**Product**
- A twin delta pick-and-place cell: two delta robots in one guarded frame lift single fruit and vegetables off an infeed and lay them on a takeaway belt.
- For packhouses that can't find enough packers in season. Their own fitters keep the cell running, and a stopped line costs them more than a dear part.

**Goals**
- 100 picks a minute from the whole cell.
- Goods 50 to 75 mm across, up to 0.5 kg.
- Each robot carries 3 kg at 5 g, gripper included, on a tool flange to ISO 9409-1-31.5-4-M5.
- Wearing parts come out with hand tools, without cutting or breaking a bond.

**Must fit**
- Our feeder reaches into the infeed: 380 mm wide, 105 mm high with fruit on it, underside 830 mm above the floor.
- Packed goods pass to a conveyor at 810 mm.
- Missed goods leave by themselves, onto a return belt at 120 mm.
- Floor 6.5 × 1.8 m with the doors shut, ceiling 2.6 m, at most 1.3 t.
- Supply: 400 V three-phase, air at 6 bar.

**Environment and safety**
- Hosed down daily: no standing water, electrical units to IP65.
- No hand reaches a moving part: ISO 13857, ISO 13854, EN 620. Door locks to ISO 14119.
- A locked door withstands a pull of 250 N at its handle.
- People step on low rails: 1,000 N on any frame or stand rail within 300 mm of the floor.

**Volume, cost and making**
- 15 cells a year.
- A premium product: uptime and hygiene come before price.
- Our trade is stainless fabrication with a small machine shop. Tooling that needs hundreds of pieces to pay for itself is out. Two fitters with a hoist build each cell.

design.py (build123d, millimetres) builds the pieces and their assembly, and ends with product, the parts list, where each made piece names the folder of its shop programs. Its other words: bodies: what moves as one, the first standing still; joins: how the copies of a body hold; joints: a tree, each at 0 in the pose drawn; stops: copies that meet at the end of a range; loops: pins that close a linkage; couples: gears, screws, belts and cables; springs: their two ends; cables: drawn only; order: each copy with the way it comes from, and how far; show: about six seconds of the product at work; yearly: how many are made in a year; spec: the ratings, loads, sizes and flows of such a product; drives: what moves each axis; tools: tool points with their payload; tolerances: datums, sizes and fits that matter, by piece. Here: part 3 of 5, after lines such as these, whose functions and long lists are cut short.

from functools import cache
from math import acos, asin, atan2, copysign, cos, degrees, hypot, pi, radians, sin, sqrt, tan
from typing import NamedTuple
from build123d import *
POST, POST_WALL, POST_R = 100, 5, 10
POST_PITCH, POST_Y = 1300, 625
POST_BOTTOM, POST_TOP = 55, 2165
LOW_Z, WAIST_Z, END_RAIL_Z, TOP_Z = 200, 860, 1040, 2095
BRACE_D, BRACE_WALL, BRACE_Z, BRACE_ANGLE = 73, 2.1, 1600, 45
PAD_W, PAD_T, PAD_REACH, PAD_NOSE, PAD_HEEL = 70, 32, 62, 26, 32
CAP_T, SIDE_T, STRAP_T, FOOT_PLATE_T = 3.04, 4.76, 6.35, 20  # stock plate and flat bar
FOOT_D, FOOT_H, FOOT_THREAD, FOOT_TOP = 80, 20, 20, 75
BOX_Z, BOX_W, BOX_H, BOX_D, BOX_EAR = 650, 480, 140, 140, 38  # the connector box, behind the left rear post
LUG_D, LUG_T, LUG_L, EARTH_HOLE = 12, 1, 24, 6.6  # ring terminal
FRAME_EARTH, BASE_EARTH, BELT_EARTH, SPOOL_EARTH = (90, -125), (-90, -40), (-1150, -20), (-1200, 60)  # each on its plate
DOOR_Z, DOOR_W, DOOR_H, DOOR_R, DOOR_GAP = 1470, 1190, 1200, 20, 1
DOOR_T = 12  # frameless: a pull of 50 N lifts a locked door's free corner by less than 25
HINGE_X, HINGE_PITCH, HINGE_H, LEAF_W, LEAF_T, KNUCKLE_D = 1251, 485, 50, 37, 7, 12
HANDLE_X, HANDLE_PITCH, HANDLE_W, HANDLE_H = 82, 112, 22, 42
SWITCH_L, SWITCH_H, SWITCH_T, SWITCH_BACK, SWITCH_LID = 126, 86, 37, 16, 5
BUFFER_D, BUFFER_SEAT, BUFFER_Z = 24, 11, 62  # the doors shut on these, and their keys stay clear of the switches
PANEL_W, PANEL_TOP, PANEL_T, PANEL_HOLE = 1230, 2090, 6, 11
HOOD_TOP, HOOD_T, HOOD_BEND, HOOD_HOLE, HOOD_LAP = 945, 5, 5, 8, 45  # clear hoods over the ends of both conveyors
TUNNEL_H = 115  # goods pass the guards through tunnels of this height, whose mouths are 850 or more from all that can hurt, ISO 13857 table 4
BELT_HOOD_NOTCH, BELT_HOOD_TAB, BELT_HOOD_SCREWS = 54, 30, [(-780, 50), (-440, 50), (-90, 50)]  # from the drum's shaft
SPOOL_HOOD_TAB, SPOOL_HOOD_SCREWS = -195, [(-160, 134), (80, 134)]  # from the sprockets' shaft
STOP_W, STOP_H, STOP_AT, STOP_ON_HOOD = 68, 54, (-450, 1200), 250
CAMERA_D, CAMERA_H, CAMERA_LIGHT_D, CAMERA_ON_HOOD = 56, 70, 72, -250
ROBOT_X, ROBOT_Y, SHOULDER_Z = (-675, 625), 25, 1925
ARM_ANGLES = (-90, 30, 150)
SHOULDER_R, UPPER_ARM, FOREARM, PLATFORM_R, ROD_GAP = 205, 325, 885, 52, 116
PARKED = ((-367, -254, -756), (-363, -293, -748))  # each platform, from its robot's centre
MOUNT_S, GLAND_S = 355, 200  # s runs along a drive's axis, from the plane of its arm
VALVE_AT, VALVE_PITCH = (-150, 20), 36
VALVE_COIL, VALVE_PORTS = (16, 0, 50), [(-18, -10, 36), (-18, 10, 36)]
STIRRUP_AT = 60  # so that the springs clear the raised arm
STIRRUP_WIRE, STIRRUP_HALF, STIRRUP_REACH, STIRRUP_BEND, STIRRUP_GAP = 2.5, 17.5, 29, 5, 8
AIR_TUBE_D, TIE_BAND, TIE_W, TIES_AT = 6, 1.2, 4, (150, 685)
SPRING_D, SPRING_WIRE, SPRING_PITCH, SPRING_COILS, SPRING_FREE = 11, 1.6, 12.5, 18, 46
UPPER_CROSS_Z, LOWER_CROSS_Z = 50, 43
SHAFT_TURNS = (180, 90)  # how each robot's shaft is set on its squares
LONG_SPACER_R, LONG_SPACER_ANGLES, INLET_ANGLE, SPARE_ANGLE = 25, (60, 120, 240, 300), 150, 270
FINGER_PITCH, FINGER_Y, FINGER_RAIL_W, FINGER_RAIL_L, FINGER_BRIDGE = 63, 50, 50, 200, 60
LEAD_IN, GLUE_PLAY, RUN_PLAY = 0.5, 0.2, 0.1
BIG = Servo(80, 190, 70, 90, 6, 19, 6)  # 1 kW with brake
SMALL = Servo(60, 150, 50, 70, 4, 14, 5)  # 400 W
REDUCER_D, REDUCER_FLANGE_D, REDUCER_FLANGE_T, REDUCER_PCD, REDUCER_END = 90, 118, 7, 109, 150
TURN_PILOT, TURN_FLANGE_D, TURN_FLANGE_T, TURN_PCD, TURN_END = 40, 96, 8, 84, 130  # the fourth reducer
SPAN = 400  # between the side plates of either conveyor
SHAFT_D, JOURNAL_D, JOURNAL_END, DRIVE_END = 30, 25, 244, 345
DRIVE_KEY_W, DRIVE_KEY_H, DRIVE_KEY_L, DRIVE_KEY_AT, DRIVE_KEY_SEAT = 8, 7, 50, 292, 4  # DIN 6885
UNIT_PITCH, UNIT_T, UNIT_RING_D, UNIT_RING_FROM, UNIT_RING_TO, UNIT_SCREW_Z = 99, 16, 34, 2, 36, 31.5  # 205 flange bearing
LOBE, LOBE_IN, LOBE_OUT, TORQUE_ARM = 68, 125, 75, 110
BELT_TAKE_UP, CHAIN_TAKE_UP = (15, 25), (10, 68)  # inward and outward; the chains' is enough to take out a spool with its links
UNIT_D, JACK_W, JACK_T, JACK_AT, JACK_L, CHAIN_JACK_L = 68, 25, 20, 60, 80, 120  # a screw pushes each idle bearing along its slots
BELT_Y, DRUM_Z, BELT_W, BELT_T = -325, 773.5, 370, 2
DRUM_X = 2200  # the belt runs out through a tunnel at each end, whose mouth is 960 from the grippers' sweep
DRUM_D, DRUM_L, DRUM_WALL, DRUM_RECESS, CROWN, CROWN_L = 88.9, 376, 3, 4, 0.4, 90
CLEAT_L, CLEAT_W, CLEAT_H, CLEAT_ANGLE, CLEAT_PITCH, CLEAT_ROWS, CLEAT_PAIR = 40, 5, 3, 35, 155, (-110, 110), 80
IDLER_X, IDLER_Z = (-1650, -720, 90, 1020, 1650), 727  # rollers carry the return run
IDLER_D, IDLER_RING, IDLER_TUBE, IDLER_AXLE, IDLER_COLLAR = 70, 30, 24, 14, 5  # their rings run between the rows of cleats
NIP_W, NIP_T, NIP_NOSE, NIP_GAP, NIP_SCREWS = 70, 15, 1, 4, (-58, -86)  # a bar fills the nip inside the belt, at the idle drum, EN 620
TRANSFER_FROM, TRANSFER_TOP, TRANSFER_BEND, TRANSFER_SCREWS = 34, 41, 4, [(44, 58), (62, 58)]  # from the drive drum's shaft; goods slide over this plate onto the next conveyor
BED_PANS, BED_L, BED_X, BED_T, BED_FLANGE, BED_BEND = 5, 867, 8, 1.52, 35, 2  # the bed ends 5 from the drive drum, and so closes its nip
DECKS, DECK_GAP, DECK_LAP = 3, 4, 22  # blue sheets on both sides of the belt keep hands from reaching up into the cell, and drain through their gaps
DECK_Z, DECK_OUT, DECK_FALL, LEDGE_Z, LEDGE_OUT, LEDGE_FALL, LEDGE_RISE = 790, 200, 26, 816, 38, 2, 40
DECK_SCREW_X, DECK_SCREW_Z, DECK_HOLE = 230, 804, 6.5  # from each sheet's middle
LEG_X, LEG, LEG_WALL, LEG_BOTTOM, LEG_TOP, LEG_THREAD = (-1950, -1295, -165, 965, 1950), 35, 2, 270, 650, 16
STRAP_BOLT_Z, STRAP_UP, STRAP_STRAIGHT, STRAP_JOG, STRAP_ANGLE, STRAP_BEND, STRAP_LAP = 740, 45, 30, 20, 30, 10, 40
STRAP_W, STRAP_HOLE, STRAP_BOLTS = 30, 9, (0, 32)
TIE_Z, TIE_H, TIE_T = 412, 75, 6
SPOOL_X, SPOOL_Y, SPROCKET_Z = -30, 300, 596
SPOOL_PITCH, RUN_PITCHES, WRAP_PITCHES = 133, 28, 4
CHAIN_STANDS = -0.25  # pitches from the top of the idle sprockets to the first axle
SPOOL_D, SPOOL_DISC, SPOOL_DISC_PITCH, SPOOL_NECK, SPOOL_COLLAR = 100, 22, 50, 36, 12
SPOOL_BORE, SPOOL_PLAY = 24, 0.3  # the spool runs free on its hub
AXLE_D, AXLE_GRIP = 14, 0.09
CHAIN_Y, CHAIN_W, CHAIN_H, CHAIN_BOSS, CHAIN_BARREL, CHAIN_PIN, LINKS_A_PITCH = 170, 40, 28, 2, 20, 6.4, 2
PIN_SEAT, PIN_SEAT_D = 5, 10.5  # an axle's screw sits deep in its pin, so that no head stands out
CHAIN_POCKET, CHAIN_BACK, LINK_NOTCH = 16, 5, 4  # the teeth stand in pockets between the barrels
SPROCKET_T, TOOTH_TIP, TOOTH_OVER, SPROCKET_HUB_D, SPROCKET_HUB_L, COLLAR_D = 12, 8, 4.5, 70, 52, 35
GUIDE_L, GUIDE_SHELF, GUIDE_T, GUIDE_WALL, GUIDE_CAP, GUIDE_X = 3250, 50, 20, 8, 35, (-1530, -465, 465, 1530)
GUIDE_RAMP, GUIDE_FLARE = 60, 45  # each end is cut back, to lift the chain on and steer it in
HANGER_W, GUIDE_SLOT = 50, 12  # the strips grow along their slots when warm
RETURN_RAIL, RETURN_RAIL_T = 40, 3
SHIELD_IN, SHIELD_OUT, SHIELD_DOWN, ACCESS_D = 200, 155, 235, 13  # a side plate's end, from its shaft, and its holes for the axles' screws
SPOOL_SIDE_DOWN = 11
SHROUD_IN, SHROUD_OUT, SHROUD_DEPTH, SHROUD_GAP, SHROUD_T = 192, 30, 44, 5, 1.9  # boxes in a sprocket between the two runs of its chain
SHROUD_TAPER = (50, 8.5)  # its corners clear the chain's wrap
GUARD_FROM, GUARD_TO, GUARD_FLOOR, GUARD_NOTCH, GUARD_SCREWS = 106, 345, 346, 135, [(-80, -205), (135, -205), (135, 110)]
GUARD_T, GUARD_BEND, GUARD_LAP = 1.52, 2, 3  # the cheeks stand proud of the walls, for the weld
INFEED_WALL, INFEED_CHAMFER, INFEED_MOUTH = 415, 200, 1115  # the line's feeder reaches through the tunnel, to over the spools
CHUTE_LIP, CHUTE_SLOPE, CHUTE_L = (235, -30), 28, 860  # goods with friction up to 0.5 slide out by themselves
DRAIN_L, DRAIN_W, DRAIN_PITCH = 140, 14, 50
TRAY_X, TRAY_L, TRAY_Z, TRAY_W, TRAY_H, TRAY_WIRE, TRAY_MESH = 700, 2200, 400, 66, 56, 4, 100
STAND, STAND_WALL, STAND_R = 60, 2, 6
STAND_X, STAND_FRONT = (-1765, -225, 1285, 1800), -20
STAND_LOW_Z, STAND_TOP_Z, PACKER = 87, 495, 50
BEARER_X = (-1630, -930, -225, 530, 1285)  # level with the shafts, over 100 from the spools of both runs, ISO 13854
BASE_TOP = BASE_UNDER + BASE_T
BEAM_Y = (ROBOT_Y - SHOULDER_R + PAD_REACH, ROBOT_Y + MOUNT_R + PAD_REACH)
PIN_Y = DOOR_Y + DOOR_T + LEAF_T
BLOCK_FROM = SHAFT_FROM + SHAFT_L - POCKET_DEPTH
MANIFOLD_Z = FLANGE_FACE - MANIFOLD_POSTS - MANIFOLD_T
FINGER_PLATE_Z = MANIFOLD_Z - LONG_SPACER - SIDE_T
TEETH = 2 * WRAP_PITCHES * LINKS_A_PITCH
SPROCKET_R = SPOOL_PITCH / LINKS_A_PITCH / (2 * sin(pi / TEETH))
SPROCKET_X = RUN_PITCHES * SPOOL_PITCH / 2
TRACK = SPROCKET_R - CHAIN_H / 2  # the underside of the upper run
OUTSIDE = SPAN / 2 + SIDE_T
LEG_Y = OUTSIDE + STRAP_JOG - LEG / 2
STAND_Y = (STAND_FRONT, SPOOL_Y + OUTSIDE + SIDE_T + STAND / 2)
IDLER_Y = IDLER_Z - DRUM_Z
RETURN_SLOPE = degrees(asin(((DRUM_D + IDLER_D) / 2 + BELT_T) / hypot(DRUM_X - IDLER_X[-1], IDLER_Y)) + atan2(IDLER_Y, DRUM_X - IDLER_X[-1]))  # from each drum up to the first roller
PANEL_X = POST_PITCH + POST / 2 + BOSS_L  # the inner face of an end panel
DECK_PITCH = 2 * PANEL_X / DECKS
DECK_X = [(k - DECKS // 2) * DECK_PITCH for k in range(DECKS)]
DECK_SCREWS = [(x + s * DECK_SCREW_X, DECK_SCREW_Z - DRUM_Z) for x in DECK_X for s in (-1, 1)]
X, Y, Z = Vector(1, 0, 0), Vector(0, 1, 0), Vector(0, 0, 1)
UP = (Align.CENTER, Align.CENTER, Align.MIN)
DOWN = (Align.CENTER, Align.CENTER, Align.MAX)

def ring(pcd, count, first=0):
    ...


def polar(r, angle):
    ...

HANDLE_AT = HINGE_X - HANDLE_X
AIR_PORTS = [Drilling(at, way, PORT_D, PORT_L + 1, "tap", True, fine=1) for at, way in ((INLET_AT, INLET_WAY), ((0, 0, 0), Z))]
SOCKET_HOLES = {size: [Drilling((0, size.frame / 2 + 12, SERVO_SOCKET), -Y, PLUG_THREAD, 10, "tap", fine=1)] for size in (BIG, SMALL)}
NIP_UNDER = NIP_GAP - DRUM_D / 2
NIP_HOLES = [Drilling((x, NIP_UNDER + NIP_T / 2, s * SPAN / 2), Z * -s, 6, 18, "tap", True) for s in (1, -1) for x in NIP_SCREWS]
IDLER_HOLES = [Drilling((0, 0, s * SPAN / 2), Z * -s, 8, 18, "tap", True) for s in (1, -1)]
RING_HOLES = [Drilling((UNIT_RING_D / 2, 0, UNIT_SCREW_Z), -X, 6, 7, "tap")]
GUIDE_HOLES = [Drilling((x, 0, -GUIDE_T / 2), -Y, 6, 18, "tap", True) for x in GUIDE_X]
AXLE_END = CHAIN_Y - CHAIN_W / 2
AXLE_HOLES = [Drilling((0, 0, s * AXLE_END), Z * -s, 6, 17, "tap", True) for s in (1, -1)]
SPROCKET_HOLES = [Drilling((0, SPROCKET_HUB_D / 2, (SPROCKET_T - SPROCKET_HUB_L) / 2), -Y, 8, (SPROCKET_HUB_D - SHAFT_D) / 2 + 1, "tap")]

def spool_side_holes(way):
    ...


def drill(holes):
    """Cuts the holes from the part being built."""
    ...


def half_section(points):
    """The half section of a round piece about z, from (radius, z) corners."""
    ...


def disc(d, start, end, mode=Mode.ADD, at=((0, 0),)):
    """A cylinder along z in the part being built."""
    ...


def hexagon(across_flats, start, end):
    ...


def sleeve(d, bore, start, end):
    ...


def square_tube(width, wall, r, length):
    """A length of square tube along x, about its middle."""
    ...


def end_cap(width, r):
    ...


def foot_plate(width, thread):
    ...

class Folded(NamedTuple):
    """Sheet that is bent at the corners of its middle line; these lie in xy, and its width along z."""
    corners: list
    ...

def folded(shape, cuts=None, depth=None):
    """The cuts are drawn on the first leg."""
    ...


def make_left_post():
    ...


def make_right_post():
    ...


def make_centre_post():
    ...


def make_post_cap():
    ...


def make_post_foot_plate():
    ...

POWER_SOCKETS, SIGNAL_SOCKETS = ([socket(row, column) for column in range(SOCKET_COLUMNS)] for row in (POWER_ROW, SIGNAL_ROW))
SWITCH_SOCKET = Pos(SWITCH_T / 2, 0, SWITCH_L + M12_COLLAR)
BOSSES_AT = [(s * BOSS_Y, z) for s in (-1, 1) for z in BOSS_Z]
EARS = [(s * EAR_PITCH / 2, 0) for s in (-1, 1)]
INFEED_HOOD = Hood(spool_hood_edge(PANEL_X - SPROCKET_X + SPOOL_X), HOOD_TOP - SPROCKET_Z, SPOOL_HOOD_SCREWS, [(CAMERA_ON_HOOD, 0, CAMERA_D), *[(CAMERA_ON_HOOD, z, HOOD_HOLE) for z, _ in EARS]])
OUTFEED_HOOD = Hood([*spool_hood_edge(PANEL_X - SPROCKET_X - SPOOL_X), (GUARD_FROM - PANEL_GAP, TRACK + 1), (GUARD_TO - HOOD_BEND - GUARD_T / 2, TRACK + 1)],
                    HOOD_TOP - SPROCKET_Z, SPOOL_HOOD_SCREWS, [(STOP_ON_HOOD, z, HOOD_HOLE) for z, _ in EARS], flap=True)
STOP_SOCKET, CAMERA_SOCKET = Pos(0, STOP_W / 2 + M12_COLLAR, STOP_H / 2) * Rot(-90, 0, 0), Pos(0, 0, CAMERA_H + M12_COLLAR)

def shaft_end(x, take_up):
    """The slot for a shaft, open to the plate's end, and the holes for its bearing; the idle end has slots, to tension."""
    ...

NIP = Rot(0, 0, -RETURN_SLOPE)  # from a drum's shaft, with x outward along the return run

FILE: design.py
def make_bed_pan():
    half = (SPAN - BED_T) / 2
    with BuildPart() as part:
        with BuildSketch(Plane.YZ):
            with BuildLine():
                FilletPolyline((-half, -BED_FLANGE), (-half, -BED_T / 2), (half, -BED_T / 2), (half, -BED_FLANGE), radius=BED_BEND + BED_T / 2)
            trace(line_width=BED_T)
        extrude(amount=BED_L / 2, both=True)
    return part.part


NIP_TIP = -(DRUM_D / 2 + NIP_GAP) * sqrt(2) - NIP_UNDER - NIP_NOSE
NIP_SECTION = [(NIP_TIP - NIP_W, NIP_UNDER), (NIP_TIP, NIP_UNDER), (NIP_TIP, NIP_UNDER + NIP_NOSE), (NIP_TIP + NIP_NOSE - NIP_T, NIP_UNDER + NIP_T), (NIP_TIP - NIP_W, NIP_UNDER + NIP_T)]


def make_nip_bar():  # its bevel faces the drum
    with BuildPart() as part:
        with BuildSketch():
            Polygon(*NIP_SECTION, align=None)
        extrude(amount=SPAN / 2, both=True)
        drill(NIP_HOLES)
    return part.part


TRANSFER_X = (TRANSFER_FROM + LOBE_OUT) / 2
TRANSFER = Folded([(s * (SPAN - CAP_T) / 2, y) for s, y in ((-1, LOBE), (-1, TRANSFER_TOP - CAP_T / 2), (1, TRANSFER_TOP - CAP_T / 2), (1, LOBE))], LOBE_OUT - TRANSFER_FROM, CAP_T, TRANSFER_BEND)


def transfer_holes():
    with BuildSketch() as holes:
        with Locations(*[(LOBE - y, TRANSFER_X - x) for x, y in TRANSFER_SCREWS]):
            Circle(2.75)
    return holes.sketch


def make_transfer_plate():
    return folded(TRANSFER, transfer_holes(), SPAN)


DECK = Folded([(HOOD_T / 2, DECK_LAP), (HOOD_T / 2, 0), (DECK_OUT, -DECK_FALL)], DECK_PITCH - DECK_GAP, HOOD_T, HOOD_BEND)
LEDGE = Folded([(HOOD_T / 2, -DECK_LAP), (HOOD_T / 2, 0), (LEDGE_OUT, LEDGE_FALL), (LEDGE_OUT, LEDGE_RISE)], DECK_PITCH - DECK_GAP, HOOD_T, HOOD_BEND)


def deck_holes(z):
    """In the flange of a sheet that is bent at this height."""
    with BuildSketch() as holes:
        with Locations(*[(DECK_LAP - abs(DECK_SCREW_Z - z), s * DECK_SCREW_X) for s in (-1, 1)]):
            Circle(DECK_HOLE / 2)
    return holes.sketch


def make_deck():  # from the belt's rear side to over the chain guide
    return folded(DECK, deck_holes(DECK_Z))


def make_ledge():  # from the belt's front side to the waist rails
    return folded(LEDGE, deck_holes(LEDGE_Z))


def make_idler_axle():
    with BuildPart() as part:
        disc(IDLER_AXLE, -SPAN / 2, SPAN / 2)
        for s in (-1, 1):
            disc(IDLER_TUBE, s * (SPAN / 2 - IDLER_COLLAR), s * SPAN / 2)
        drill(IDLER_HOLES)
    return part.part


def make_idler():
    end = SPAN / 2 - IDLER_COLLAR - SPOOL_PLAY
    with BuildPart() as part:
        disc(IDLER_TUBE, -end, end)
        for z in (0, *CLEAT_ROWS):
            disc(IDLER_D, z - IDLER_RING / 2, z + IDLER_RING / 2)
        disc(IDLER_AXLE + RUN_PLAY, -end, end, Mode.SUBTRACT)
    return part.part


STRAP_DROP = STRAP_JOG / tan(radians(STRAP_ANGLE))
STRAP_END = LEG_TOP - STRAP_LAP - STRAP_BOLT_Z


def make_leg_strap():
    """The lower bolt is at the origin, y is up; it steps out along z to the leg's outer face."""
    mid = STRAP_T / 2
    with BuildPart() as part:
        with BuildSketch(Plane.YZ):
            with BuildLine():
                FilletPolyline((STRAP_UP, mid), (-STRAP_STRAIGHT, mid), (-STRAP_STRAIGHT - STRAP_DROP, mid + STRAP_JOG), (STRAP_END, mid + STRAP_JOG), radius=STRAP_BEND + mid)
            trace(line_width=STRAP_T)
        extrude(amount=STRAP_W / 2, both=True)
        disc(STRAP_HOLE, 0, STRAP_T, Mode.SUBTRACT, [(0, up) for up in STRAP_BOLTS])
    return part.part


def make_belt_leg():
    return square_tube(LEG, LEG_WALL, LEG_WALL + 1, LEG_TOP - LEG_BOTTOM)


def make_leg_cap():
    return end_cap(LEG - LEG_WALL, LEG_WALL)


def make_leg_foot_plate():
    return foot_plate(LEG, LEG_THREAD)


def make_leg_tie():
    with BuildPart() as part:
        Box(2 * LEG_Y - LEG, TIE_T, TIE_H)
    return part.part


SHOULDER = OUTSIDE + UNIT_RING_FROM
COLLAR_AT = CHAIN_Y + SPROCKET_T / 2 - SPROCKET_HUB_L
SPROCKET_KEYS = [Pos((SHAFT_D - JOURNAL_D) / 2, 0, s * (COLLAR_AT + SPROCKET_HUB_L / 2) - DRIVE_KEY_AT) for s in (1, -1)]  # from the gearmotor's key


def journal(end, collar):
    """Half of a conveyor shaft, from its end inward; a sprocket stands against the collar."""
    r = JOURNAL_D / 2 - 0.01
    return [(r - 1, end), (r, end - 1), (r, SHOULDER), (SHAFT_D / 2, SHOULDER), *[(SHAFT_D / 2, COLLAR_AT), (COLLAR_D / 2, COLLAR_AT)] * collar]


def key_outline():
    with BuildSketch(Plane.YZ.offset(JOURNAL_D / 2 - DRIVE_KEY_SEAT)) as outline:
        with Locations((0, DRIVE_KEY_AT)):
            SlotOverall(DRIVE_KEY_L, DRIVE_KEY_W, rotation=90)
    return outline.sketch


def make_drive_key():
    with BuildPart() as part:
        extrude(key_outline(), DRIVE_KEY_H)
    return part.part


def keyways(end, collar):
    """They lie in one line, so that the teeth of a shaft's two sprockets do."""
    return [Pos()] * (end == DRIVE_END) + SPROCKET_KEYS * collar


def conveyor_shaft(end, collar=False):
    with BuildPart() as part:
        revolve(half_section([(0, end), *journal(end, collar), *[(r, -z) for r, z in journal(JOURNAL_END, collar)[::-1]], (0, -JOURNAL_END)]), Axis.Z)
        for place in keyways(end, collar):
            extrude(place * key_outline(), DRIVE_KEY_H, mode=Mode.SUBTRACT)
    return part.part


def make_idle_shaft():
    return conveyor_shaft(JOURNAL_END)


def make_drive_shaft():
    return conveyor_shaft(DRIVE_END)


def make_sprocket_idle_shaft():
    return conveyor_shaft(JOURNAL_END, True)


def make_sprocket_drive_shaft():
    return conveyor_shaft(DRIVE_END, True)


DRUM_END = [(DRUM_D / 2 - CROWN, DRUM_L / 2), (DRUM_D / 2, DRUM_L / 2 - CROWN_L)]


def make_drum_tube():  # crowned, so that the belt runs true
    bore = DRUM_D / 2 - DRUM_WALL
    with BuildPart() as part:
        revolve(half_section([(bore, DRUM_L / 2), *DRUM_END, *[(r, -z) for r, z in DRUM_END[::-1]], (bore, -DRUM_L / 2)]), Axis.Z)
    return part.part


def make_drum_disc():
    return sleeve(DRUM_D - 2 * DRUM_WALL - 0.2, SHAFT_D + 0.2, -STRAP_T / 2, STRAP_T / 2)


def belt_outline(out):
    """The loop that lies so far outside the belt's inner face: round the drums, and over the rollers."""
    drum, idler = DRUM_D / 2 + out, IDLER_D / 2 + BELT_T - out
    end, last, up = Vector(DRUM_X, 0), Vector(IDLER_X[-1], IDLER_Y), Vector(*polar(1, 90 - RETURN_SLOPE))
    with BuildSketch() as outline:
        with BuildLine():
            top = Line((0, drum), end + Y * drum)
            wrap = ThreePointArc(top @ 1, end + X * drum, end - up * drum)
            slope = Line(wrap @ 1, last + up * idler)
            crest = TangentArc(slope @ 1, last + Y * idler, tangent=slope % 1)
            Line(crest @ 1, (0, IDLER_Y + idler))
            mirror(about=Plane.YZ)
        make_face()
    return outline.sketch


def make_belt():
    outside, inside = belt_outline(BELT_T), belt_outline(0)
    with BuildPart() as part:
        with BuildSketch():
            add(outside)
            add(inside, mode=Mode.SUBTRACT)
        extrude(amount=BELT_W / 2, both=True)
        for run in outside.edges().filter_by(GeomType.LINE):  # low cleats, in chevrons
            out = Z.cross(run % 0) * copysign(1, (run % 0).X * (run @ 0.5).Y)
            with BuildSketch(Plane(run @ 0.5, x_dir=out.cross(Z), z_dir=out)):
                for s in (-1, 1):
                    with Locations(*[(CLEAT_PITCH / 4, row + s * CLEAT_PAIR / 2) for row in CLEAT_ROWS]), GridLocations(CLEAT_PITCH, 0, 2 * int(run.length / CLEAT_PITCH / 2 - 0.5) + 1, 1):
                        Rectangle(CLEAT_L, CLEAT_W, rotation=-s * CLEAT_ANGLE)
            extrude(amount=CLEAT_H)
    return part.part


def make_bearing_flange():
    with BuildPart() as part:
        with BuildSketch():
            SlotCenterToCenter(UNIT_PITCH, 30, rotation=90)
        extrude(amount=UNIT_T)
        disc(UNIT_D, 0, 27)
        disc(UNIT_RING_D + 0.06, 0, 27, Mode.SUBTRACT)
        disc(UNIT_RING_D + 6.06, 8.95, 21.05, Mode.SUBTRACT)
        disc(11, 0, UNIT_T, Mode.SUBTRACT, ring(UNIT_PITCH, 2, 90))
    return part.part


def make_bearing_insert():
    with BuildPart() as part:
        disc(UNIT_RING_D, UNIT_RING_FROM, UNIT_RING_TO)
        disc(UNIT_RING_D + 6, 9, 21)
        disc(JOURNAL_D, 0, UNIT_RING_TO, Mode.SUBTRACT)
        drill(RING_HOLES)
    return part.part


GEAR_FROM, GEAR_TO, ARM_T = 44, 132, 8
MOTOR_GLAND = (285, -20, (GEAR_FROM + GEAR_TO) / 2)


def make_gearmotor():
    """Sits on the shaft, with its motor toward +x and its torque arm bolted to the side plate at z = 0."""
    middle = (GEAR_FROM + GEAR_TO) / 2
    with BuildPart() as part:
        with BuildSketch(Plane.XY.offset(GEAR_FROM)):
            RectangleRounded(110, 120, 25)
        extrude(amount=GEAR_TO - GEAR_FROM)
        with Locations(Plane(MOTOR_GLAND, z_dir=-X)):
            Cylinder(10, 20, align=UP)
            with Locations((0, 0, 20)):
                Cylinder(58, 190, align=UP)
                Cylinder(32, 210, align=UP)
        with BuildSketch(Plane.XY.offset(GEAR_FROM)):
            with Locations((-TORQUE_ARM + 35, 0)):
                SlotCenterToCenter(70, 28)
        extrude(amount=ARM_T)
        disc(28, 0, GEAR_FROM, at=[(-TORQUE_ARM, 0)])
        disc(11, 0, GEAR_TO, Mode.SUBTRACT, [(-TORQUE_ARM, 0)])
        disc(45.06, GEAR_FROM, GEAR_TO, Mode.SUBTRACT)
        disc(80, middle - 12.05, middle + 12.05, Mode.SUBTRACT)
    return part.part


def make_gearmotor_wheel():
    middle = (GEAR_FROM + GEAR_TO) / 2
    with BuildPart() as part:
        disc(45, GEAR_FROM, GEAR_TO)
        disc(79, middle - 12, middle + 12)
        disc(JOURNAL_D, GEAR_FROM, GEAR_TO, Mode.SUBTRACT)
        with Locations((JOURNAL_D / 2, 0, GEAR_FROM)):
            Box(2 * (DRIVE_KEY_H - DRIVE_KEY_SEAT) + 0.6, DRIVE_KEY_W, GEAR_TO - GEAR_FROM, align=UP, mode=Mode.SUBTRACT)
    return part.part


RETURN_Z = -SPROCKET_R - CHAIN_H / 2  # the underside of the lower run
AXLES = 2 * (RUN_PITCHES + WRAP_PITCHES)


def on_chain(pitches):
    """The place so many pitches along the chain from its first axle; y points outward."""
    lap, pitches = divmod(pitches + CHAIN_STANDS, RUN_PITCHES + WRAP_PITCHES)
    straight = min(pitches, RUN_PITCHES)
    return Rot(0, 0, 180 * lap) * Pos(straight * SPOOL_PITCH - SPROCKET_X, 0) * Rot(0, 0, (straight - pitches) * 180 / WRAP_PITCHES) * Pos(0, SPROCKET_R)


def access_holes(way):
    """Where a side plate's end hides the screws of the axles; the end guards and the hoods cover them."""
    axles = [on_chain(k).position for k in range(AXLES)]
    return [(p.X, p.Y) for p in axles if -SHIELD_IN < way * p.X - SPROCKET_X < SHIELD_OUT and p.Y < TRACK]


def spool_side(way):
    bottom, rail = -SPOOL_SIDE_DOWN, RETURN_Z - GUIDE_T - RETURN_RAIL
    hangers = [x for x in GUIDE_X if x * way > 0]
    with BuildPart() as part:
        with BuildSketch():
            with Locations((way * SPROCKET_X / 2, (TRACK + bottom) / 2)):
                Rectangle(SPROCKET_X, TRACK - bottom)
            with Locations((way * (SPROCKET_X + (SHIELD_OUT - SHIELD_IN) / 2), (TRACK - SHIELD_DOWN) / 2)):  # shields the sprocket
                RectangleRounded(SHIELD_IN + SHIELD_OUT, TRACK + SHIELD_DOWN, 12)
            with Locations(*[(x, rail) for x in hangers]):  # hangers for the return rail
                RectangleRounded(HANGER_W, GUIDE_T - rail, 8, align=(Align.CENTER, Align.MIN))
            add(shaft_end(way * SPROCKET_X, CHAIN_TAKE_UP), mode=Mode.SUBTRACT)
            with Locations(*[(x - SPOOL_X, 0) for x in BEARER_X if (x - SPOOL_X) * way > 0]):  # notches for the bearers
                Rectangle(LEG + 2 * GLUE_PLAY, LEG, mode=Mode.SUBTRACT)
            with Locations(*[(x, y - GUIDE_T / 2) for x in hangers for y in (TRACK, RETURN_Z)]):
                SlotCenterToCenter(GUIDE_SLOT, 6.6, mode=Mode.SUBTRACT)
            with Locations(*access_holes(way)):
                Circle(ACCESS_D / 2, mode=Mode.SUBTRACT)
            if way < 0:
                with Locations(SPOOL_EARTH):
                    Circle(EARTH_HOLE / 2, mode=Mode.SUBTRACT)
        extrude(amount=SIDE_T)
        drill(spool_side_holes(way))
    return part.part


def make_spool_idle_side():
    return spool_side(-1)


def make_spool_drive_side():
    return spool_side(1)


SHROUD = Folded([(SHROUD_OUT, SHROUD_DEPTH), (-SHROUD_IN, SHROUD_DEPTH), (-SHROUD_IN, 0)], 2 * round(TRACK - SHROUD_GAP), SHROUD_T)


def shroud_cuts():
    """Its two corners, and the slot in which the sprocket's hub follows the take-up."""
    (length, width), half = SHROUD_TAPER, SHROUD.width / 2
    with BuildSketch() as cuts:
        Polygon((0, half - width), (length, half), (0, half), align=None)
        mirror(about=Plane.XZ)
        SlotCenterToCenter(2 * (SHROUD_OUT + CHAIN_TAKE_UP[0]), SPROCKET_HUB_D + 2 * SHROUD_GAP)
    return cuts.sketch


def make_sprocket_shroud():  # y runs inward from the side plate
    return folded(SHROUD, shroud_cuts())


# An end guard is a bent wall and a roof, welded between two cheeks; the shaft is at the origin, and x runs outward
TUNNEL_ROOF = HOOD_TOP - HOOD_T - SPROCKET_Z + GUARD_T / 2
TUNNEL_FLOOR = TUNNEL_ROOF - GUARD_T - TUNNEL_H
INFEED = Folded([(-SHIELD_IN, -GUARD_FLOOR), (INFEED_WALL - INFEED_CHAMFER, -GUARD_FLOOR), (INFEED_WALL, INFEED_CHAMFER - GUARD_FLOOR), (INFEED_WALL, TUNNEL_FLOOR), (INFEED_MOUTH, TUNNEL_FLOOR)], 2 * OUTSIDE)
CHUTE_MOUTH = Vector(CHUTE_LIP) + Vector(*polar(CHUTE_L, -CHUTE_SLOPE))
CHUTE_EAVE = CHUTE_MOUTH + Vector(*polar(TUNNEL_H + GUARD_T, 90 - CHUTE_SLOPE))
CHUTE = Folded([(-SHIELD_IN, -GUARD_FLOOR), (CHUTE_LIP[0], -GUARD_FLOOR), CHUTE_LIP, (CHUTE_MOUTH.X, CHUTE_MOUTH.Y)], 2 * OUTSIDE)
CHUTE_ROOF = Folded([(CHUTE_EAVE.X, CHUTE_EAVE.Y), (GUARD_TO, CHUTE_EAVE.Y + (CHUTE_EAVE.X - GUARD_TO) * tan(radians(CHUTE_SLOPE))), (GUARD_TO, TRACK)], 2 * OUTSIDE)


def drain_slots(floors=((SHIELD_IN, 2),)):
    """In a guard's floors, each given by its middle and its slots in a row; they let water and peel out, and no hand in."""
    with BuildSketch() as slots:
        for middle, count in floors:
            with Locations((middle, 0)), GridLocations(DRAIN_L + DRAIN_PITCH, DRAIN_PITCH, count, SPAN // DRAIN_PITCH - 1):
                SlotOverall(DRAIN_L, DRAIN_W)
    return slots.sketch


def make_end_guard():  # under and round the idle sprockets, and on as the floor of the feed tunnel
    return folded(INFEED, drain_slots([(SHIELD_IN, 2), (SHIELD_IN + (INFEED_WALL + INFEED_MOUTH) / 2, 3)]), 2 * SPAN)


def make_tunnel_roof():
    with BuildPart() as part:
        Box(INFEED_MOUTH - GUARD_FROM, 2 * OUTSIDE, GUARD_T, align=(Align.MIN, Align.CENTER, Align.CENTER))
    return part.part


def make_chute():  # under and round the drive sprockets; what isn't picked drops over its lip and slides out
    return folded(CHUTE, drain_slots())


def make_chute_roof():  # the outfeed hood's flap stands on it
    return folded(CHUTE_ROOF)


def cheek(corners, top):
    """Laps onto the side plate, and is notched for the bearing and the stand."""
    with BuildPart() as part:
        with BuildSketch():
            Polygon(*corners, (-SHIELD_IN, corners[-1][1]), align=None)
            offset(amount=GUARD_LAP, kind=Kind.INTERSECTION)
            with Locations((GUARD_FROM, -GUARD_NOTCH)):
                RectangleRounded(2 * SPAN, 2 * SPAN, 4, align=(Align.MAX, Align.MIN), mode=Mode.SUBTRACT)
            split(bisect_by=Plane.ZX.offset(top), keep=Keep.BOTTOM)
            with Locations(*GUARD_SCREWS):
                Circle(3.3, mode=Mode.SUBTRACT)
        extrude(amount=GUARD_T)
    return part.part


def make_infeed_cheek():
    return cheek([*INFEED.corners, (INFEED_MOUTH, TUNNEL_ROOF)], INFEED_HOOD.top)


def make_outfeed_cheek():
    return cheek([*CHUTE.corners, *CHUTE_ROOF.corners], TRACK)


GUIDE_GAP = SPAN / 2 - CHAIN_Y - CHAIN_W / 2 - 1.5
GUIDE_SECTION = [(0, -GUIDE_T), (0, 0), (GUIDE_CAP, 0), (GUIDE_CAP, GUIDE_WALL), (-GUIDE_GAP, GUIDE_WALL), (-GUIDE_GAP, 0), (-GUIDE_SHELF, 0), (-GUIDE_SHELF, -GUIDE_T)]
RETURN_SECTION = [(0, -GUIDE_T), (0, GUIDE_WALL), *GUIDE_SECTION[4:]]


def wear_strip(section):
    """The side plate's inner face is y = 0, and the chain runs on z = 0."""
    with BuildPart() as part:
        with BuildSketch(Plane.YZ):
            Polygon(*section[::-1], align=None)
        extrude(amount=GUIDE_L, both=True)
        for s in (-1, 1):
            split(bisect_by=Plane((s * GUIDE_L / 2, 0, 0), z_dir=(s, -tan(radians(GUIDE_FLARE)), tan(radians(GUIDE_RAMP)))), keep=Keep.BOTTOM)
        drill(GUIDE_HOLES)
    return part.part


def make_chain_guide():
    return wear_strip(GUIDE_SECTION)


def make_return_strip():
    return wear_strip(RETURN_SECTION)


def make_return_rail():  # an angle that carries a return strip
    w, t = RETURN_RAIL, RETURN_RAIL_T
    with BuildPart() as part:
        with BuildSketch(Plane.YZ):
            Polygon((0, 0), (w, 0), (w, t), (t, t), (t, w), (0, w), align=None)
        extrude(amount=GUIDE_L / 2, both=True)
    return part.part


def make_sprocket():  # its hub points to -z
    tip, root, half, seat = SPROCKET_R + TOOTH_OVER, SPROCKET_R - CHAIN_BARREL / 2, SPROCKET_T / 2, CHAIN_BARREL / 2 + 0.05
    with BuildPart() as part:
        revolve(half_section([(0, -half), (root, -half), (tip, -TOOTH_TIP / 2), (tip, TOOTH_TIP / 2), (root, half), (0, half)]), Axis.Z)
        disc(SPROCKET_HUB_D, half - SPROCKET_HUB_L, half)
        with BuildSketch():
            with PolarLocations(SPROCKET_R, TEETH, 180 / TEETH):
                Circle(seat)
                Polygon((-seat / 2, 0), (-seat / 2, -seat * cos(pi / 6)), (seat, -seat * sqrt(3)), (seat, seat * sqrt(3)), (-seat / 2, seat * cos(pi / 6)), align=None)
        extrude(amount=half, both=True, mode=Mode.SUBTRACT)
        disc(SHAFT_D + 0.04, half - SPROCKET_HUB_L, half, Mode.SUBTRACT)
        with Locations((SHAFT_D / 2, 0, half)):
            Box(2 * (DRIVE_KEY_H - DRIVE_KEY_SEAT) + 0.6, DRIVE_KEY_W, SPROCKET_HUB_L, align=DOWN, mode=Mode.SUBTRACT)
        drill(SPROCKET_HOLES)
    return part.part


def make_chain():
    """Links with closed backs, hinged on hollow pins in barrels that the teeth drive; its bosses face the axles, toward -z."""
    pins = [on_chain(k / LINKS_A_PITCH) for k in range(AXLES * LINKS_A_PITCH)]
    across = lambda pin, y: (pin * Pos(0, y)).position

    def edge(y):
        corners = []
        for pin, following in zip(pins, pins[1:] + pins[:1]):
            along = (following.position - pin.position).normalized()
            out = Z.cross(along) * y
            corners += [across(pin, copysign(CHAIN_BARREL / 2 + 1, y)), pin.position + out + along * LINK_NOTCH, following.position + out - along * LINK_NOTCH]
        return Face(Wire.make_polygon(corners[::-1]))

    centres = [tuple(pin.position)[:2] for pin in pins]
    with BuildPart() as part:
        with BuildSketch(Plane.XY.offset(CHAIN_BOSS - CHAIN_W / 2)):
            add(edge(CHAIN_H / 2))
            add(edge(-CHAIN_H / 2), mode=Mode.SUBTRACT)
        extrude(amount=CHAIN_W - CHAIN_BOSS)
        with BuildSketch():
            add(Face(Wire.make_polygon([across(pin, CHAIN_H / 2 - CHAIN_BACK) for pin in pins[::-1]])))
        extrude(amount=CHAIN_POCKET / 2, both=True, mode=Mode.SUBTRACT)
        disc(CHAIN_BARREL, -CHAIN_W / 2, CHAIN_POCKET / 2 + 1, at=centres)
        disc(CHAIN_PIN, -CHAIN_W / 2, CHAIN_W / 2, Mode.SUBTRACT, centres)
        disc(PIN_SEAT_D, PIN_SEAT - CHAIN_W / 2, CHAIN_W / 2, Mode.SUBTRACT, centres)
    return part.part


def make_axle():  # a screw in a hollow pin of each chain holds it
    with BuildPart() as part:
        disc(AXLE_D, -AXLE_END, AXLE_END)
        chamfer(part.edges().filter_by(GeomType.CIRCLE), 1)
        drill(AXLE_HOLES)
    return part.part


SPOOL_END = SPOOL_DISC_PITCH + SPOOL_DISC / 2


def make_spool():
    r, neck, half = SPOOL_D / 2, SPOOL_NECK / 2, SPOOL_DISC / 2
    rim = [(neck, -half), (r - 8, -half + 1), (r, -half + 6), (r, half - 6), (r - 8, half - 1), (neck, half)]
    with BuildPart() as part:
        revolve(half_section([(SPOOL_BORE / 2, -SPOOL_END), *[(x, z + k * SPOOL_DISC_PITCH) for k in (-1, 0, 1) for x, z in rim], (SPOOL_BORE / 2, SPOOL_END)]), Axis.Z)
    return part.part


def make_spool_hub():
    """Pressed on its axle; the spool turns between its two collars."""
    end = SPOOL_END + SPOOL_PLAY + SPOOL_COLLAR
    with BuildPart() as part:
        disc(SPOOL_BORE - SPOOL_PLAY, -end, end)
        for s in (-1, 1):
            disc(SPOOL_NECK, s * (end - SPOOL_COLLAR), s * end)
        disc(AXLE_D - AXLE_GRIP, -end, end, Mode.SUBTRACT)
    return part.part


def make_cable_tray():
    """Wire mesh; the top wire of its front side is on y = 0."""
    r = TRAY_WIRE / 2
    side, floor = TRAY_WIRE - 0.5, TRAY_WIRE - 0.5 - TRAY_H
    with BuildPart() as part:
        with BuildLine() as path:
            FilletPolyline((0, side, r), (0, side, floor), (0, TRAY_W - side, floor), (0, TRAY_W - side, r), radius=6)
        with BuildSketch(Plane((0, side, r), z_dir=Z)):
            Circle(r)
        rib = sweep(path=path.line, mode=Mode.PRIVATE)
        with GridLocations(TRAY_MESH, 0, TRAY_L // TRAY_MESH, 1):
            add(rib)
        with BuildSketch(Plane.YZ):
            with Locations(*[(y, z) for y in (0, TRAY_W) for z in (-r, -TRAY_H / 2)], *[(TRAY_W * k / 3, -TRAY_H) for k in (1, 2)]):
                Circle(r)
        extrude(amount=TRAY_L / 2, both=True)
    return part.part


LOW_RAILS = dict(zip(("left rail", "low rail", "right rail"), zip(STAND_X, STAND_X[1:])))  # the legs between which each lies
STAND_LENGTHS = {"leg": STAND_TOP_Z - STAND / 2 - POST_BOTTOM, "top rail": 2 * SPROCKET_X + STAND, "tie": STAND_Y[1] - STAND_Y[0] - STAND,
                 "strut": SPOOL_Y - OUTSIDE - STAND_Y[0] - STAND / 2, **{kind: b - a - STAND for kind, (a, b) in LOW_RAILS.items()}}
BEARER_L, RISER_L = STAND_Y[1] - STAND_Y[0] + LEG, SPROCKET_Z - LEG / 2 - STAND_TOP_Z - STAND / 2


def stand_tube(kind):
    """The low rails and the ties are round, so that water runs off."""
    if kind not in (*LOW_RAILS, "tie"):
        return square_tube(STAND, STAND_WALL, STAND_R, STAND_LENGTHS[kind])
    with BuildPart() as part:
        with BuildSketch(Plane.YZ):
            Circle(STAND / 2)
            Circle(STAND / 2 - STAND_WALL, mode=Mode.SUBTRACT)
        extrude(amount=STAND_LENGTHS[kind] / 2, both=True)
    return part.part


def make_stand_leg():
    return stand_tube("leg")


def make_stand_top_rail():
    return stand_tube("top rail")


def make_stand_left_rail():
    return stand_tube("left rail")


def make_stand_low_rail():
    return stand_tube("low rail")


def make_stand_right_rail():
    return stand_tube("right rail")


def make_stand_tie():
    return stand_tube("tie")


def make_stand_strut():  # holds the front side plate sideways, under a shaft
    return stand_tube("strut")


def make_stand_packer():  # the same for the rear side plate
    with BuildPart() as part:
        Box(PACKER, PACKER, SIDE_T, align=UP)
    return part.part


def make_stand_bearer():
    return square_tube(LEG, LEG_WALL, LEG_WALL + 1, BEARER_L)


def make_stand_riser():
    return square_tube(LEG, LEG_WALL, LEG_WALL + 1, RISER_L)


def make_stand_cap():
    return end_cap(STAND - STAND_WALL, STAND_R - STAND_WALL / 2)


def make_stand_foot_plate():
    return foot_plate(STAND, FOOT_THREAD)


# ---- Standard parts
HEADS = {"ISO4762": {3: (5.5, 3, 2.5), 4: (7, 4, 3), 5: (8.5, 5, 4), 6: (10, 6, 5), 8: (13, 8, 6), 12: (18, 12, 10)},  # diameter, height, key
         "ISO7380": {4: (7.6, 2.2, 2.5), 5: (9.5, 2.75, 3), 6: (10.5, 3.3, 4), 8: (14, 4.4, 5)},
         "ISO10642": {6: (13.44, 3.72, 4)}, "ISO4017": {8: (13, 5.3, 13), 10: (16, 6.4, 16)}, "ISO4026": {6: (6, 0, 3), 8: (8, 0, 4)}}
NUTS = {"ISO7040 M6": (6, 10, 5.2), "ISO4032 M8": (8, 13, 6.8), "ISO4032 M10": (10, 16, 8.4), "ISO4032 M10x1": (10, 16, 8.4),
        "ISO4035 M10": (10, 16, 5), "ISO4035 M16": (16, 24, 8), "ISO4035 M20": (20, 30, 10)}
WASHERS = {"ISO7089 M5": (10, 5.3, 1), "ISO7089 M6": (12, 6.4, 1.6), "ISO7089 M8": (16, 8.4, 1.6), "ISO7089 M12": (24, 13, 2.5)}

@cache
def make_screw(name):
    standard, size = name.split(" M")
    d, length = map(int, size.split("x"))
    head, height, key = HEADS[standard][d]
    shapes = {"ISO4762": [(head / 2, 0), (head / 2, 0.9 * height), (0.45 * head, height)], "ISO7380": [(head / 2, 0), (head / 2, 0.15 * height), (0.42 * head, 0.6 * height), (0.3 * head, height)],
              "ISO10642": [(head / 2, 0)]}
    crown = shapes.get(standard, [])
    top = crown[-1][1] if crown else 0
    with BuildPart() as part:
        revolve(half_section([(0, -length), (d / 2 - 0.1 * d, -length), (d / 2, -length + 0.1 * d), (d / 2, -height if standard == "ISO10642" else 0), *crown, (0, top)]), Axis.Z)
        if standard == "ISO4017":
            extrude(*hexagon(key, 0, height))
        else:
            extrude(*hexagon(key, top - 0.4 * d, top), mode=Mode.SUBTRACT)
    return part.part


@cache
def make_nut(name):
    d, key, height = NUTS[name]
    with BuildPart() as part:
        extrude(*hexagon(key, 0, height))
        if name.startswith("ISO7040"):  # the collar with its nylon ring
            disc(0.94 * key, height, height + 0.3 * d)
        disc(d, 0, 2 * height, Mode.SUBTRACT)
    return part.part


def dowel(d, length, fit):
    with BuildPart() as part:
        disc(d + {"m6": 0.01, "h8": -0.01}[fit], 0, length)
        chamfer(part.edges().filter_by(GeomType.CIRCLE), d / 10)
    return part.part


# ---- Where everything stands
def frame_at(origin, z, x=None):
    return Plane(origin, x_dir=x, z_dir=z).location


def point(place, x=0, y=0, z=0):
    return (place * Pos(x, y, z)).position


def way(place, direction):
    return point(place, *direction) - place.position


def screws(places, holes, stand_off=0):
    """A screw for each hole of each place, its head in the counterbore or stand_off outside the mouth."""
    return [p * frame_at(Vector(h.at) + h.way * (h.seat[1] if h.seat else -stand_off), -h.way) for p in places for h in holes]


def each(places, *within):
    return [p * w for p in places for w in within]


FLIP, STAND_UP, ALONG_Y, Z_TO_X = Rot(180, 0, 0), Rot(0, -90, 0), Rot(0, 0, 90), Rot(0, 90, 0)
FRONT_REAR = (Rot(0, 0, 0), Rot(0, 0, 180))
LEFT_POSTS, CENTRE_POSTS, RIGHT_POSTS = (each(FRONT_REAR, Pos(x, -POST_Y, POST_BOTTOM)) for x in (-POST_PITCH, 0, POST_PITCH))
POSTS = LEFT_POSTS + CENTRE_POSTS + RIGHT_POSTS
LONG_RAILS, TOP_RAILS = (each(FRONT_REAR, *[Pos(x, -POST_Y, z) * Rot(45, 0, 0) for x in (-POST_PITCH / 2, POST_PITCH / 2) for z in levels]) for levels in ((LOW_Z, WAIST_Z), (TOP_Z,)))
CROSS_RAILS = [Pos(k * POST_PITCH, 0, z) * ALONG_Y * Rot(45, 0, 0) for k, z in ((-1, END_RAIL_Z), (1, END_RAIL_Z), (-1, TOP_Z), (0, TOP_Z), (1, TOP_Z))]
FRONT_BEAMS, REAR_BEAMS = (each([Pos(0, y, TOP_Z)], *each(FRONT_REAR, Pos(-POST_PITCH / 2, 0))) for y in BEAM_Y)
BRACES = each(FRONT_REAR, *[Pos(k * POST_PITCH, -POST_Y, BRACE_Z) * Rot(0, 0, a) * Pos(POST / 2, 0) * Rot(0, -BRACE_ANGLE, 0) for k, a in ((-1, 0), (0, 180), (0, 0), (1, 180), (-1, 90), (1, 90))])
BOX = frame_at((-POST_PITCH, POST_Y + POST / 2, BOX_Z), Y, -X)
BOX_BODY = BOX * Pos(0, 0, SIDE_T)

# An end panel's place is its face toward -x; each of its fixings has z outward, from the panel's inner face
PANELS = [frame_at((x, 0, 0), X, Y) for x in (-PANEL_X - PANEL_T, PANEL_X)]
PANEL_FIXINGS = [frame_at((s * PANEL_X, y, z), X * s) for s in (-1, 1) for y, z in BOSSES_AT]

# Each door has x toward its handle and z outward; the origin is on its hinge pins
DOORS = [turn * frame_at((-s * HINGE_X, -PIN_Y, DOOR_Z), -Y, X * s) for turn in FRONT_REAR for s in (1, -1)]
HINGES = each(DOORS, *[Pos(0, k * HINGE_PITCH) for k in (-1, 0, 1)])
DOOR_INSIDE = Pos(0, 0, -LEAF_T - DOOR_T)
KEYS = each(DOORS, DOOR_INSIDE * Pos(HANDLE_AT, 0) * FLIP)
SWITCHES = each(KEYS, Pos(HANDLE_X - POST / 2, 0, SWITCH_BACK) * Rot(0, 0, 180))
BUFFERS = each(KEYS, *[Pos(HANDLE_X - POST / 2, s * BUFFER_Z, SIDE_T + BUFFER_D / 2) * STAND_UP for s in (-1, 1)])
SWITCH_PLUGS = [switch * SWITCH_SOCKET * Rot(0, 0, 180 * (d // 2)) for d, switch in enumerate(SWITCHES)]  # the left ones point up

ROBOTS = [Pos(x, ROBOT_Y, SHOULDER_Z) for x in ROBOT_X]
PLATFORMS = [robot * Pos(parked) for robot, parked in zip(ROBOTS, PARKED)]
SHOULDERS = each(ROBOTS, *[Rot(0, 0, a) * Pos(SHOULDER_R, 0) for a in ARM_ANGLES])
DRIVES = each(SHOULDERS, Rot(90, 0, 0))
WRISTS = each(PLATFORMS, *[Rot(0, 0, a) * Pos(PLATFORM_R, 0) for a in ARM_ANGLES])


def shoulder_angle(shoulder, wrist):
    """How far the upper arm hangs below the horizontal."""
    to = (shoulder.inverse() * wrist).position
    return degrees(atan2(-to.Z, to.X) - acos((to.length ** 2 + UPPER_ARM ** 2 - FOREARM ** 2) / (2 * UPPER_ARM * hypot(to.X, to.Z))))


POSE = [shoulder_angle(s, w) for s, w in zip(SHOULDERS, WRISTS)]
ARMS = [s * Rot(0, q, 0) for s, q in zip(SHOULDERS, POSE)]
ELBOWS = each(ARMS, Pos(UPPER_ARM, 0) * Z_TO_X)
INWARD = [way(s, Y * -side) for s in SHOULDERS for side in (-1, 1)]  # from each rod toward its partner
BALLS = [[point(end, y=side * ROD_GAP / 2) for end in ends] for ends in zip(ELBOWS, WRISTS) for side in (-1, 1)]
RODS = [frame_at(top, low - top, (low - top).cross(inward).cross(low - top)) for (top, low), inward in zip(BALLS, INWARD)]
ROD_ENDS = each(RODS, Pos(), Pos(0, 0, FOREARM) * FLIP)
STUDS = [frame_at(ball, inward, way(SHOULDERS[r // 2], X)) for r, inward in enumerate(INWARD) for ball in BALLS[r]]
STIRRUPS = [frame_at(point(end, z=STIRRUP_AT), INWARD[e // 2].cross(way(end, Y)), INWARD[e // 2]) for e, end in enumerate(ROD_ENDS)]
SPRINGS = each([s for e, s in enumerate(STIRRUPS) if e % 4 < 2], *[Pos(STIRRUP_REACH + STIRRUP_WIRE / 2, s * SPRING_PITCH / 2) * Z_TO_X for s in (-1, 1)])
PADS = [Pos(point(d, z=MOUNT_S) + Vector(0, PAD_REACH, BASE_TOP)) for d in DRIVES]
TURNS = each(ROBOTS, Pos(0, 0, BASE_TOP))
BIG_SERVOS, SMALL_SERVOS = each(DRIVES, Pos(0, 0, REDUCER_END)), each(TURNS, Pos(0, 0, TURN_END))
VALVES = each(TURNS, Pos(*VALVE_AT))
VALVE_PLUGS = each(VALVES, Pos(VALVE_COIL) * Rot(0, 0, 180))
GLANDS = each(SHOULDERS, Pos(0, -GLAND_S, BASE_TOP))
PLUGS = screws(BIG_SERVOS, SOCKET_HOLES[BIG]) + screws(SMALL_SERVOS, SOCKET_HOLES[SMALL]) + each([BOX_BODY], *POWER_SOCKETS)

UPPER_CROSSES, LOWER_CROSSES = each(ROBOTS, Pos(0, 0, UPPER_CROSS_Z)), each(PLATFORMS, Pos(0, 0, LOWER_CROSS_Z))
SHAFTS = [low.position - top.position for top, low in zip(UPPER_CROSSES, LOWER_CROSSES)]
UPPER_SHAFTS = [frame_at(top.position, down, X.cross(down)) for top, down in zip(UPPER_CROSSES, SHAFTS)]
LOWER_SHAFTS = [upper * Pos(0, 0, down.length) * FLIP for upper, down in zip(UPPER_SHAFTS, SHAFTS)]
HALF_SHAFTS = [half for halves in zip(UPPER_SHAFTS, LOWER_SHAFTS) for half in halves]
YOKES = [yoke for r in (0, 1) for yoke in (UPPER_CROSSES[r], UPPER_SHAFTS[r], LOWER_SHAFTS[r], LOWER_CROSSES[r] * FLIP)]
CROSSES = [frame_at(half.position, X.cross(way(half, X)), X) for half in HALF_SHAFTS]
ROD_HALVES, TUBE_HALVES = ([half * Rot(0, 0, turn) for half, turn in zip(halves, SHAFT_TURNS)] for halves in (UPPER_SHAFTS, LOWER_SHAFTS))
GUIDE_BLOCKS, TUBE_BLOCKS = (each(halves, Pos(0, 0, BLOCK_FROM)) for halves in (ROD_HALVES, TUBE_HALVES))
MANIFOLDS, FINGER_PLATES = each(PLATFORMS, Pos(0, 0, MANIFOLD_Z)), each(PLATFORMS, Pos(0, 0, FINGER_PLATE_Z))
FINGERS = each(FINGER_PLATES, *[Pos(k * FINGER_PITCH, 0) * Rot(0, 0, a) * Pos(0, FINGER_Y) for k in (-1, 0, 1) for a in (0, 180)])
INLETS = screws(MANIFOLDS, AIR_PORTS[:1])
TUBE_TIES = each(RODS[5::6], *[Pos(0, 0, z) for z in TIES_AT])
LONG_SPACER_AT = [Pos(*polar(LONG_SPACER_R, a)) for a in LONG_SPACER_ANGLES]

# Each conveyor has x along it, y up and z toward the front
BELT, SPOOLS = Pos(0, BELT_Y, DRUM_Z) * Rot(90, 0, 0), Pos(SPOOL_X, SPOOL_Y, SPROCKET_Z) * Rot(90, 0, 0)
BOTH_SIDES = (Pos(0, 0, SPAN / 2), Pos(0, 0, -OUTSIDE))
CONVEYOR_SHAFTS = [BELT * Pos(-DRUM_X, 0), BELT * Pos(DRUM_X, 0), SPOOLS * Pos(-SPROCKET_X, 0), SPOOLS * Pos(SPROCKET_X, 0)]
DRIVE_SHAFTS = [CONVEYOR_SHAFTS[1], CONVEYOR_SHAFTS[3] * FLIP]
UNITS = each(CONVEYOR_SHAFTS, Pos(0, 0, OUTSIDE), FLIP * Pos(0, 0, OUTSIDE))
UNIT_BOLTS = each(UNITS, *[Pos(x, y) for x, y in ring(UNIT_PITCH, 2, 90)])
JACKS = [CONVEYOR_SHAFTS[k] * side * Pos(0, 0, OUTSIDE) for k in (0, 2) for side in (Pos(), FLIP)]
GUARDS = [CONVEYOR_SHAFTS[2] * Rot(0, 180, 0), CONVEYOR_SHAFTS[3]]
GUARD_FIXINGS = each(GUARDS, *[Pos(x, y) * side * Pos(0, 0, OUTSIDE + GUARD_T) for side in (Pos(), FLIP) for x, y in GUARD_SCREWS])
DRUM_ENDS = [CONVEYOR_SHAFTS[0] * Rot(0, 180, 0), CONVEYOR_SHAFTS[1]]
HOOD_FIXINGS = [end * Pos(x, y) * side * Pos(0, 0, OUTSIDE + HOOD_T) for ends, holes in ((DRUM_ENDS, BELT_HOOD_SCREWS), (GUARDS, SPOOL_HOOD_SCREWS)) for end in ends for side in (Pos(), FLIP) for x, y in holes]
NIP_BAR, IDLERS = DRUM_ENDS[0] * NIP, [BELT * Pos(x, IDLER_Y) for x in IDLER_X]
TRANSFER_FIXINGS = each(DRUM_ENDS[1:], *[Pos(x, y) * side * Pos(0, 0, CAP_T - SPAN / 2) for side in (Pos(), FLIP) for x, y in TRANSFER_SCREWS])
DECK_PLACES, LEDGE_PLACES = ([frame_at((x, BELT_Y + s * OUTSIDE, z), X * s, Y * s) for x in DECK_X] for s, z in ((1, DECK_Z), (-1, LEDGE_Z)))
DECK_FIXINGS = [frame_at((x, BELT_Y + s * (OUTSIDE + HOOD_T), DECK_SCREW_Z), Y * s, X) for s in (-1, 1) for x, _ in DECK_SCREWS]
SHROUDS = each(GUARDS, *[side * Pos(0, 0, SPAN / 2) * Rot(-90, 0, 0) for side in (Pos(), FLIP)])
CHEEK_SIDES = (Pos(0, 0, OUTSIDE), Pos(0, 0, -OUTSIDE - GUARD_T))
# A stop button stands on each end panel, beside the front doors, and one on the hood over the spools' drive
STOPS = [*[frame_at((s * (PANEL_X + PANEL_T), *STOP_AT), X * s, Y * -s) for s in (-1, 1)], frame_at(point(GUARDS[1], STOP_ON_HOOD, OUTFEED_HOOD.top), Z, Y)]
CAMERA = frame_at(point(GUARDS[0], CAMERA_ON_HOOD, INFEED_HOOD.top), Z, Y)
EAR_FIXINGS = each([*STOPS, CAMERA], *[Pos(ear) for ear in EARS])
EAR_BACKS = [place * Pos(0, 0, -sheet) * FLIP for place, sheet in zip(EAR_FIXINGS, [PANEL_T] * 4 + [HOOD_T] * 4)]
LEAD_PLUGS = each([BOX_BODY], *SIGNAL_SOCKETS) + each(STOPS, STOP_SOCKET) + [CAMERA * CAMERA_SOCKET]
SPROCKETS = each(CONVEYOR_SHAFTS[2:], Pos(0, 0, CHAIN_Y), FLIP * Pos(0, 0, CHAIN_Y))
TRAY = Pos(TRAY_X, STAND_Y[0] + (STAND + TRAY_WIRE) / 2, TRAY_Z + TRAY_H)
STEEL_EARTHS = [BOX * Pos(*FRAME_EARTH, SIDE_T), *[conveyor * Pos(*where, -OUTSIDE) * Rot(0, 180, 0) for conveyor, where in ((BELT, BELT_EARTH), (SPOOLS, SPOOL_EARTH))]]
BASE_EARTHS = each(TURNS, Pos(*BASE_EARTH) * Rot(0, 0, -90))
GEARMOTORS = each(DRIVE_SHAFTS, Pos(0, 0, OUTSIDE))
ARM_BOLTS = each(GEARMOTORS, Pos(-TORQUE_ARM, 0))
LEGS = [Pos(x, BELT_Y) * turn * Pos(0, -LEG_Y) for x in LEG_X for turn in FRONT_REAR]
STRAPS = each(LEGS, Pos(0, LEG_Y - OUTSIDE, STRAP_BOLT_Z) * Rot(90, 0, 0))
STRAP_FIXINGS = each(STRAPS, *[Pos(0, up) for up in STRAP_BOLTS])
STAND_LEGS = [Pos(x, y, POST_BOTTOM) for x in STAND_X for y in STAND_Y]
STAND_MIDDLE = sum(STAND_Y) / 2
STAND_RAILS = [Pos(SPOOL_X, y, STAND_TOP_Z) for y in STAND_Y]
LOW_RAIL_PLACES = {kind: [Pos(sum(legs) / 2, y, STAND_LOW_Z) for y in STAND_Y] for kind, legs in LOW_RAILS.items()}
UNDER_SHAFTS = each(CONVEYOR_SHAFTS[2:], Pos(0, STAND_TOP_Z - SPROCKET_Z))
BEARERS = [Pos(x, STAND_MIDDLE, SPROCKET_Z) * ALONG_Y for x in BEARER_X]
RISERS = [Pos(x, y, STAND_TOP_Z + (STAND + RISER_L) / 2) * STAND_UP for x in BEARER_X for y in STAND_Y]
STAND_CAPS, BEARER_CAPS = (each(tubes, *[Rot(0, 90 * s, 0) * Pos(0, 0, length / 2) for s in (-1, 1)]) for tubes, length in ((STAND_RAILS, STAND_LENGTHS["top rail"]), (BEARERS, BEARER_L)))
GUIDES, RETURNS = ([Pos(SPOOL_X, SPOOL_Y, SPROCKET_Z + z) * turn * Pos(0, SPAN / 2) for turn in FRONT_REAR] for z in (TRACK, RETURN_Z))
ROLLERS = [SPOOLS * on_chain(k) for k in range(AXLES)]
SHORT_FEET = [Pos(p.position.X, p.position.Y) for p in POSTS + STAND_LEGS]

FASTENERS = {
    "Mount screw": "ISO4762 M12x55", "Bracket screw": "ISO4762 M8x30", "Reducer screw": "ISO4762 M5x16", "Motor screw": "ISO4762 M6x20", "Stay screw": "ISO4762 M5x30",
    "Cover screw": "ISO7380 M4x8", "Hub screw": "ISO4762 M6x55", "Turn reducer screw": "ISO4762 M5x16", "Turn motor screw": "ISO4762 M4x20", "Valve screw": "ISO4762 M4x30",
    "Block screw": "ISO4762 M3x40", "Flange screw": "ISO4762 M5x40", "Plate screw": "ISO4762 M5x55", "Finger nut": "ISO4032 M10x1",
    "Post hinge screw": "ISO10642 M6x30", "Door hinge screw": "ISO10642 M6x30", "Door washer": "ISO7089 M6", "Door nut": "ISO7040 M6", "Handle screw": "ISO7380 M6x25", "Switch screw": "ISO4762 M5x40",
    "Key screw": "ISO7380 M5x10", "Buffer screw": "ISO4762 M6x20", "Panel screw": "ISO7380 M8x20", "Panel washer": "ISO7089 M8", "Hood screw": "ISO7380 M6x12", "Hood washer": "ISO7089 M6",
    "Ear screw": "ISO7380 M6x20", "Ear washer": "ISO7089 M6", "Ear nut": "ISO7040 M6", "Gland screw": "ISO4762 M5x20", "Axle screw": "ISO4762 M6x20", "Sprocket screw": "ISO4026 M8x20",
    "Box screw": "ISO4762 M6x16", "Box nut": "ISO7040 M6", "Foot nut": "ISO4035 M20", "Leg nut": "ISO4035 M16", "Strap bolt": "ISO4017 M8x20", "Strap nut": "ISO4032 M8",
    "Bearing bolt": "ISO4017 M10x30", "Bearing nut": "ISO4032 M10", "Insert screw": "ISO4026 M6x6", "Torque arm bolt": "ISO4017 M10x65", "Torque arm nut": "ISO4032 M10", "Guide screw": "ISO7380 M6x20",
    "Mount washer": "ISO7089 M12", "Jack screw": f"ISO4017 M10x{JACK_L}", "Chain jack screw": f"ISO4017 M10x{CHAIN_JACK_L}", "Jack nut": "ISO4035 M10", "Guard screw": "ISO7380 M6x8",
    "Earth bolt": "ISO4762 M6x16", "Earth nut": "ISO7040 M6", "Earth screw": "ISO4762 M6x10",
    "Clamp screw": "ISO4762 M4x10", "Spare screw": "ISO4026 M6x6", "Idler bolt": "ISO4017 M8x20", "Nip screw": "ISO7380 M6x20", "Transfer screw": "ISO7380 M5x8",
    "Deck screw": "ISO7380 M5x10", "Deck washer": "ISO7089 M5"}
WASHER_T = {name: WASHERS[standard][2] for name, standard in FASTENERS.items() if standard in WASHERS}


def fastener(name):
    standard = FASTENERS[name]
    if standard in WASHERS:
        d, bore, thickness = WASHERS[standard]
        return sleeve(d, bore, 0, thickness)
    return make_nut(standard) if standard in NUTS else make_screw(standard)


def at(places, piece):
    return [place * piece for place in places]


if __name__ == "__main__":
    assembly = Compound(children=[
        *at(LEFT_POSTS, make_left_post()),  # Left post
        *at(CENTRE_POSTS, make_centre_post()),  # Centre post
        *at(RIGHT_POSTS, make_right_post()),  # Right post
        *at(each(POSTS, Pos(0, 0, POST_TOP - POST_BOTTOM)), make_post_cap()),  # Post cap
        *at(each(POSTS, Pos(0, 0, -FOOT_PLATE_T)), make_post_foot_plate()),  # Post foot plate
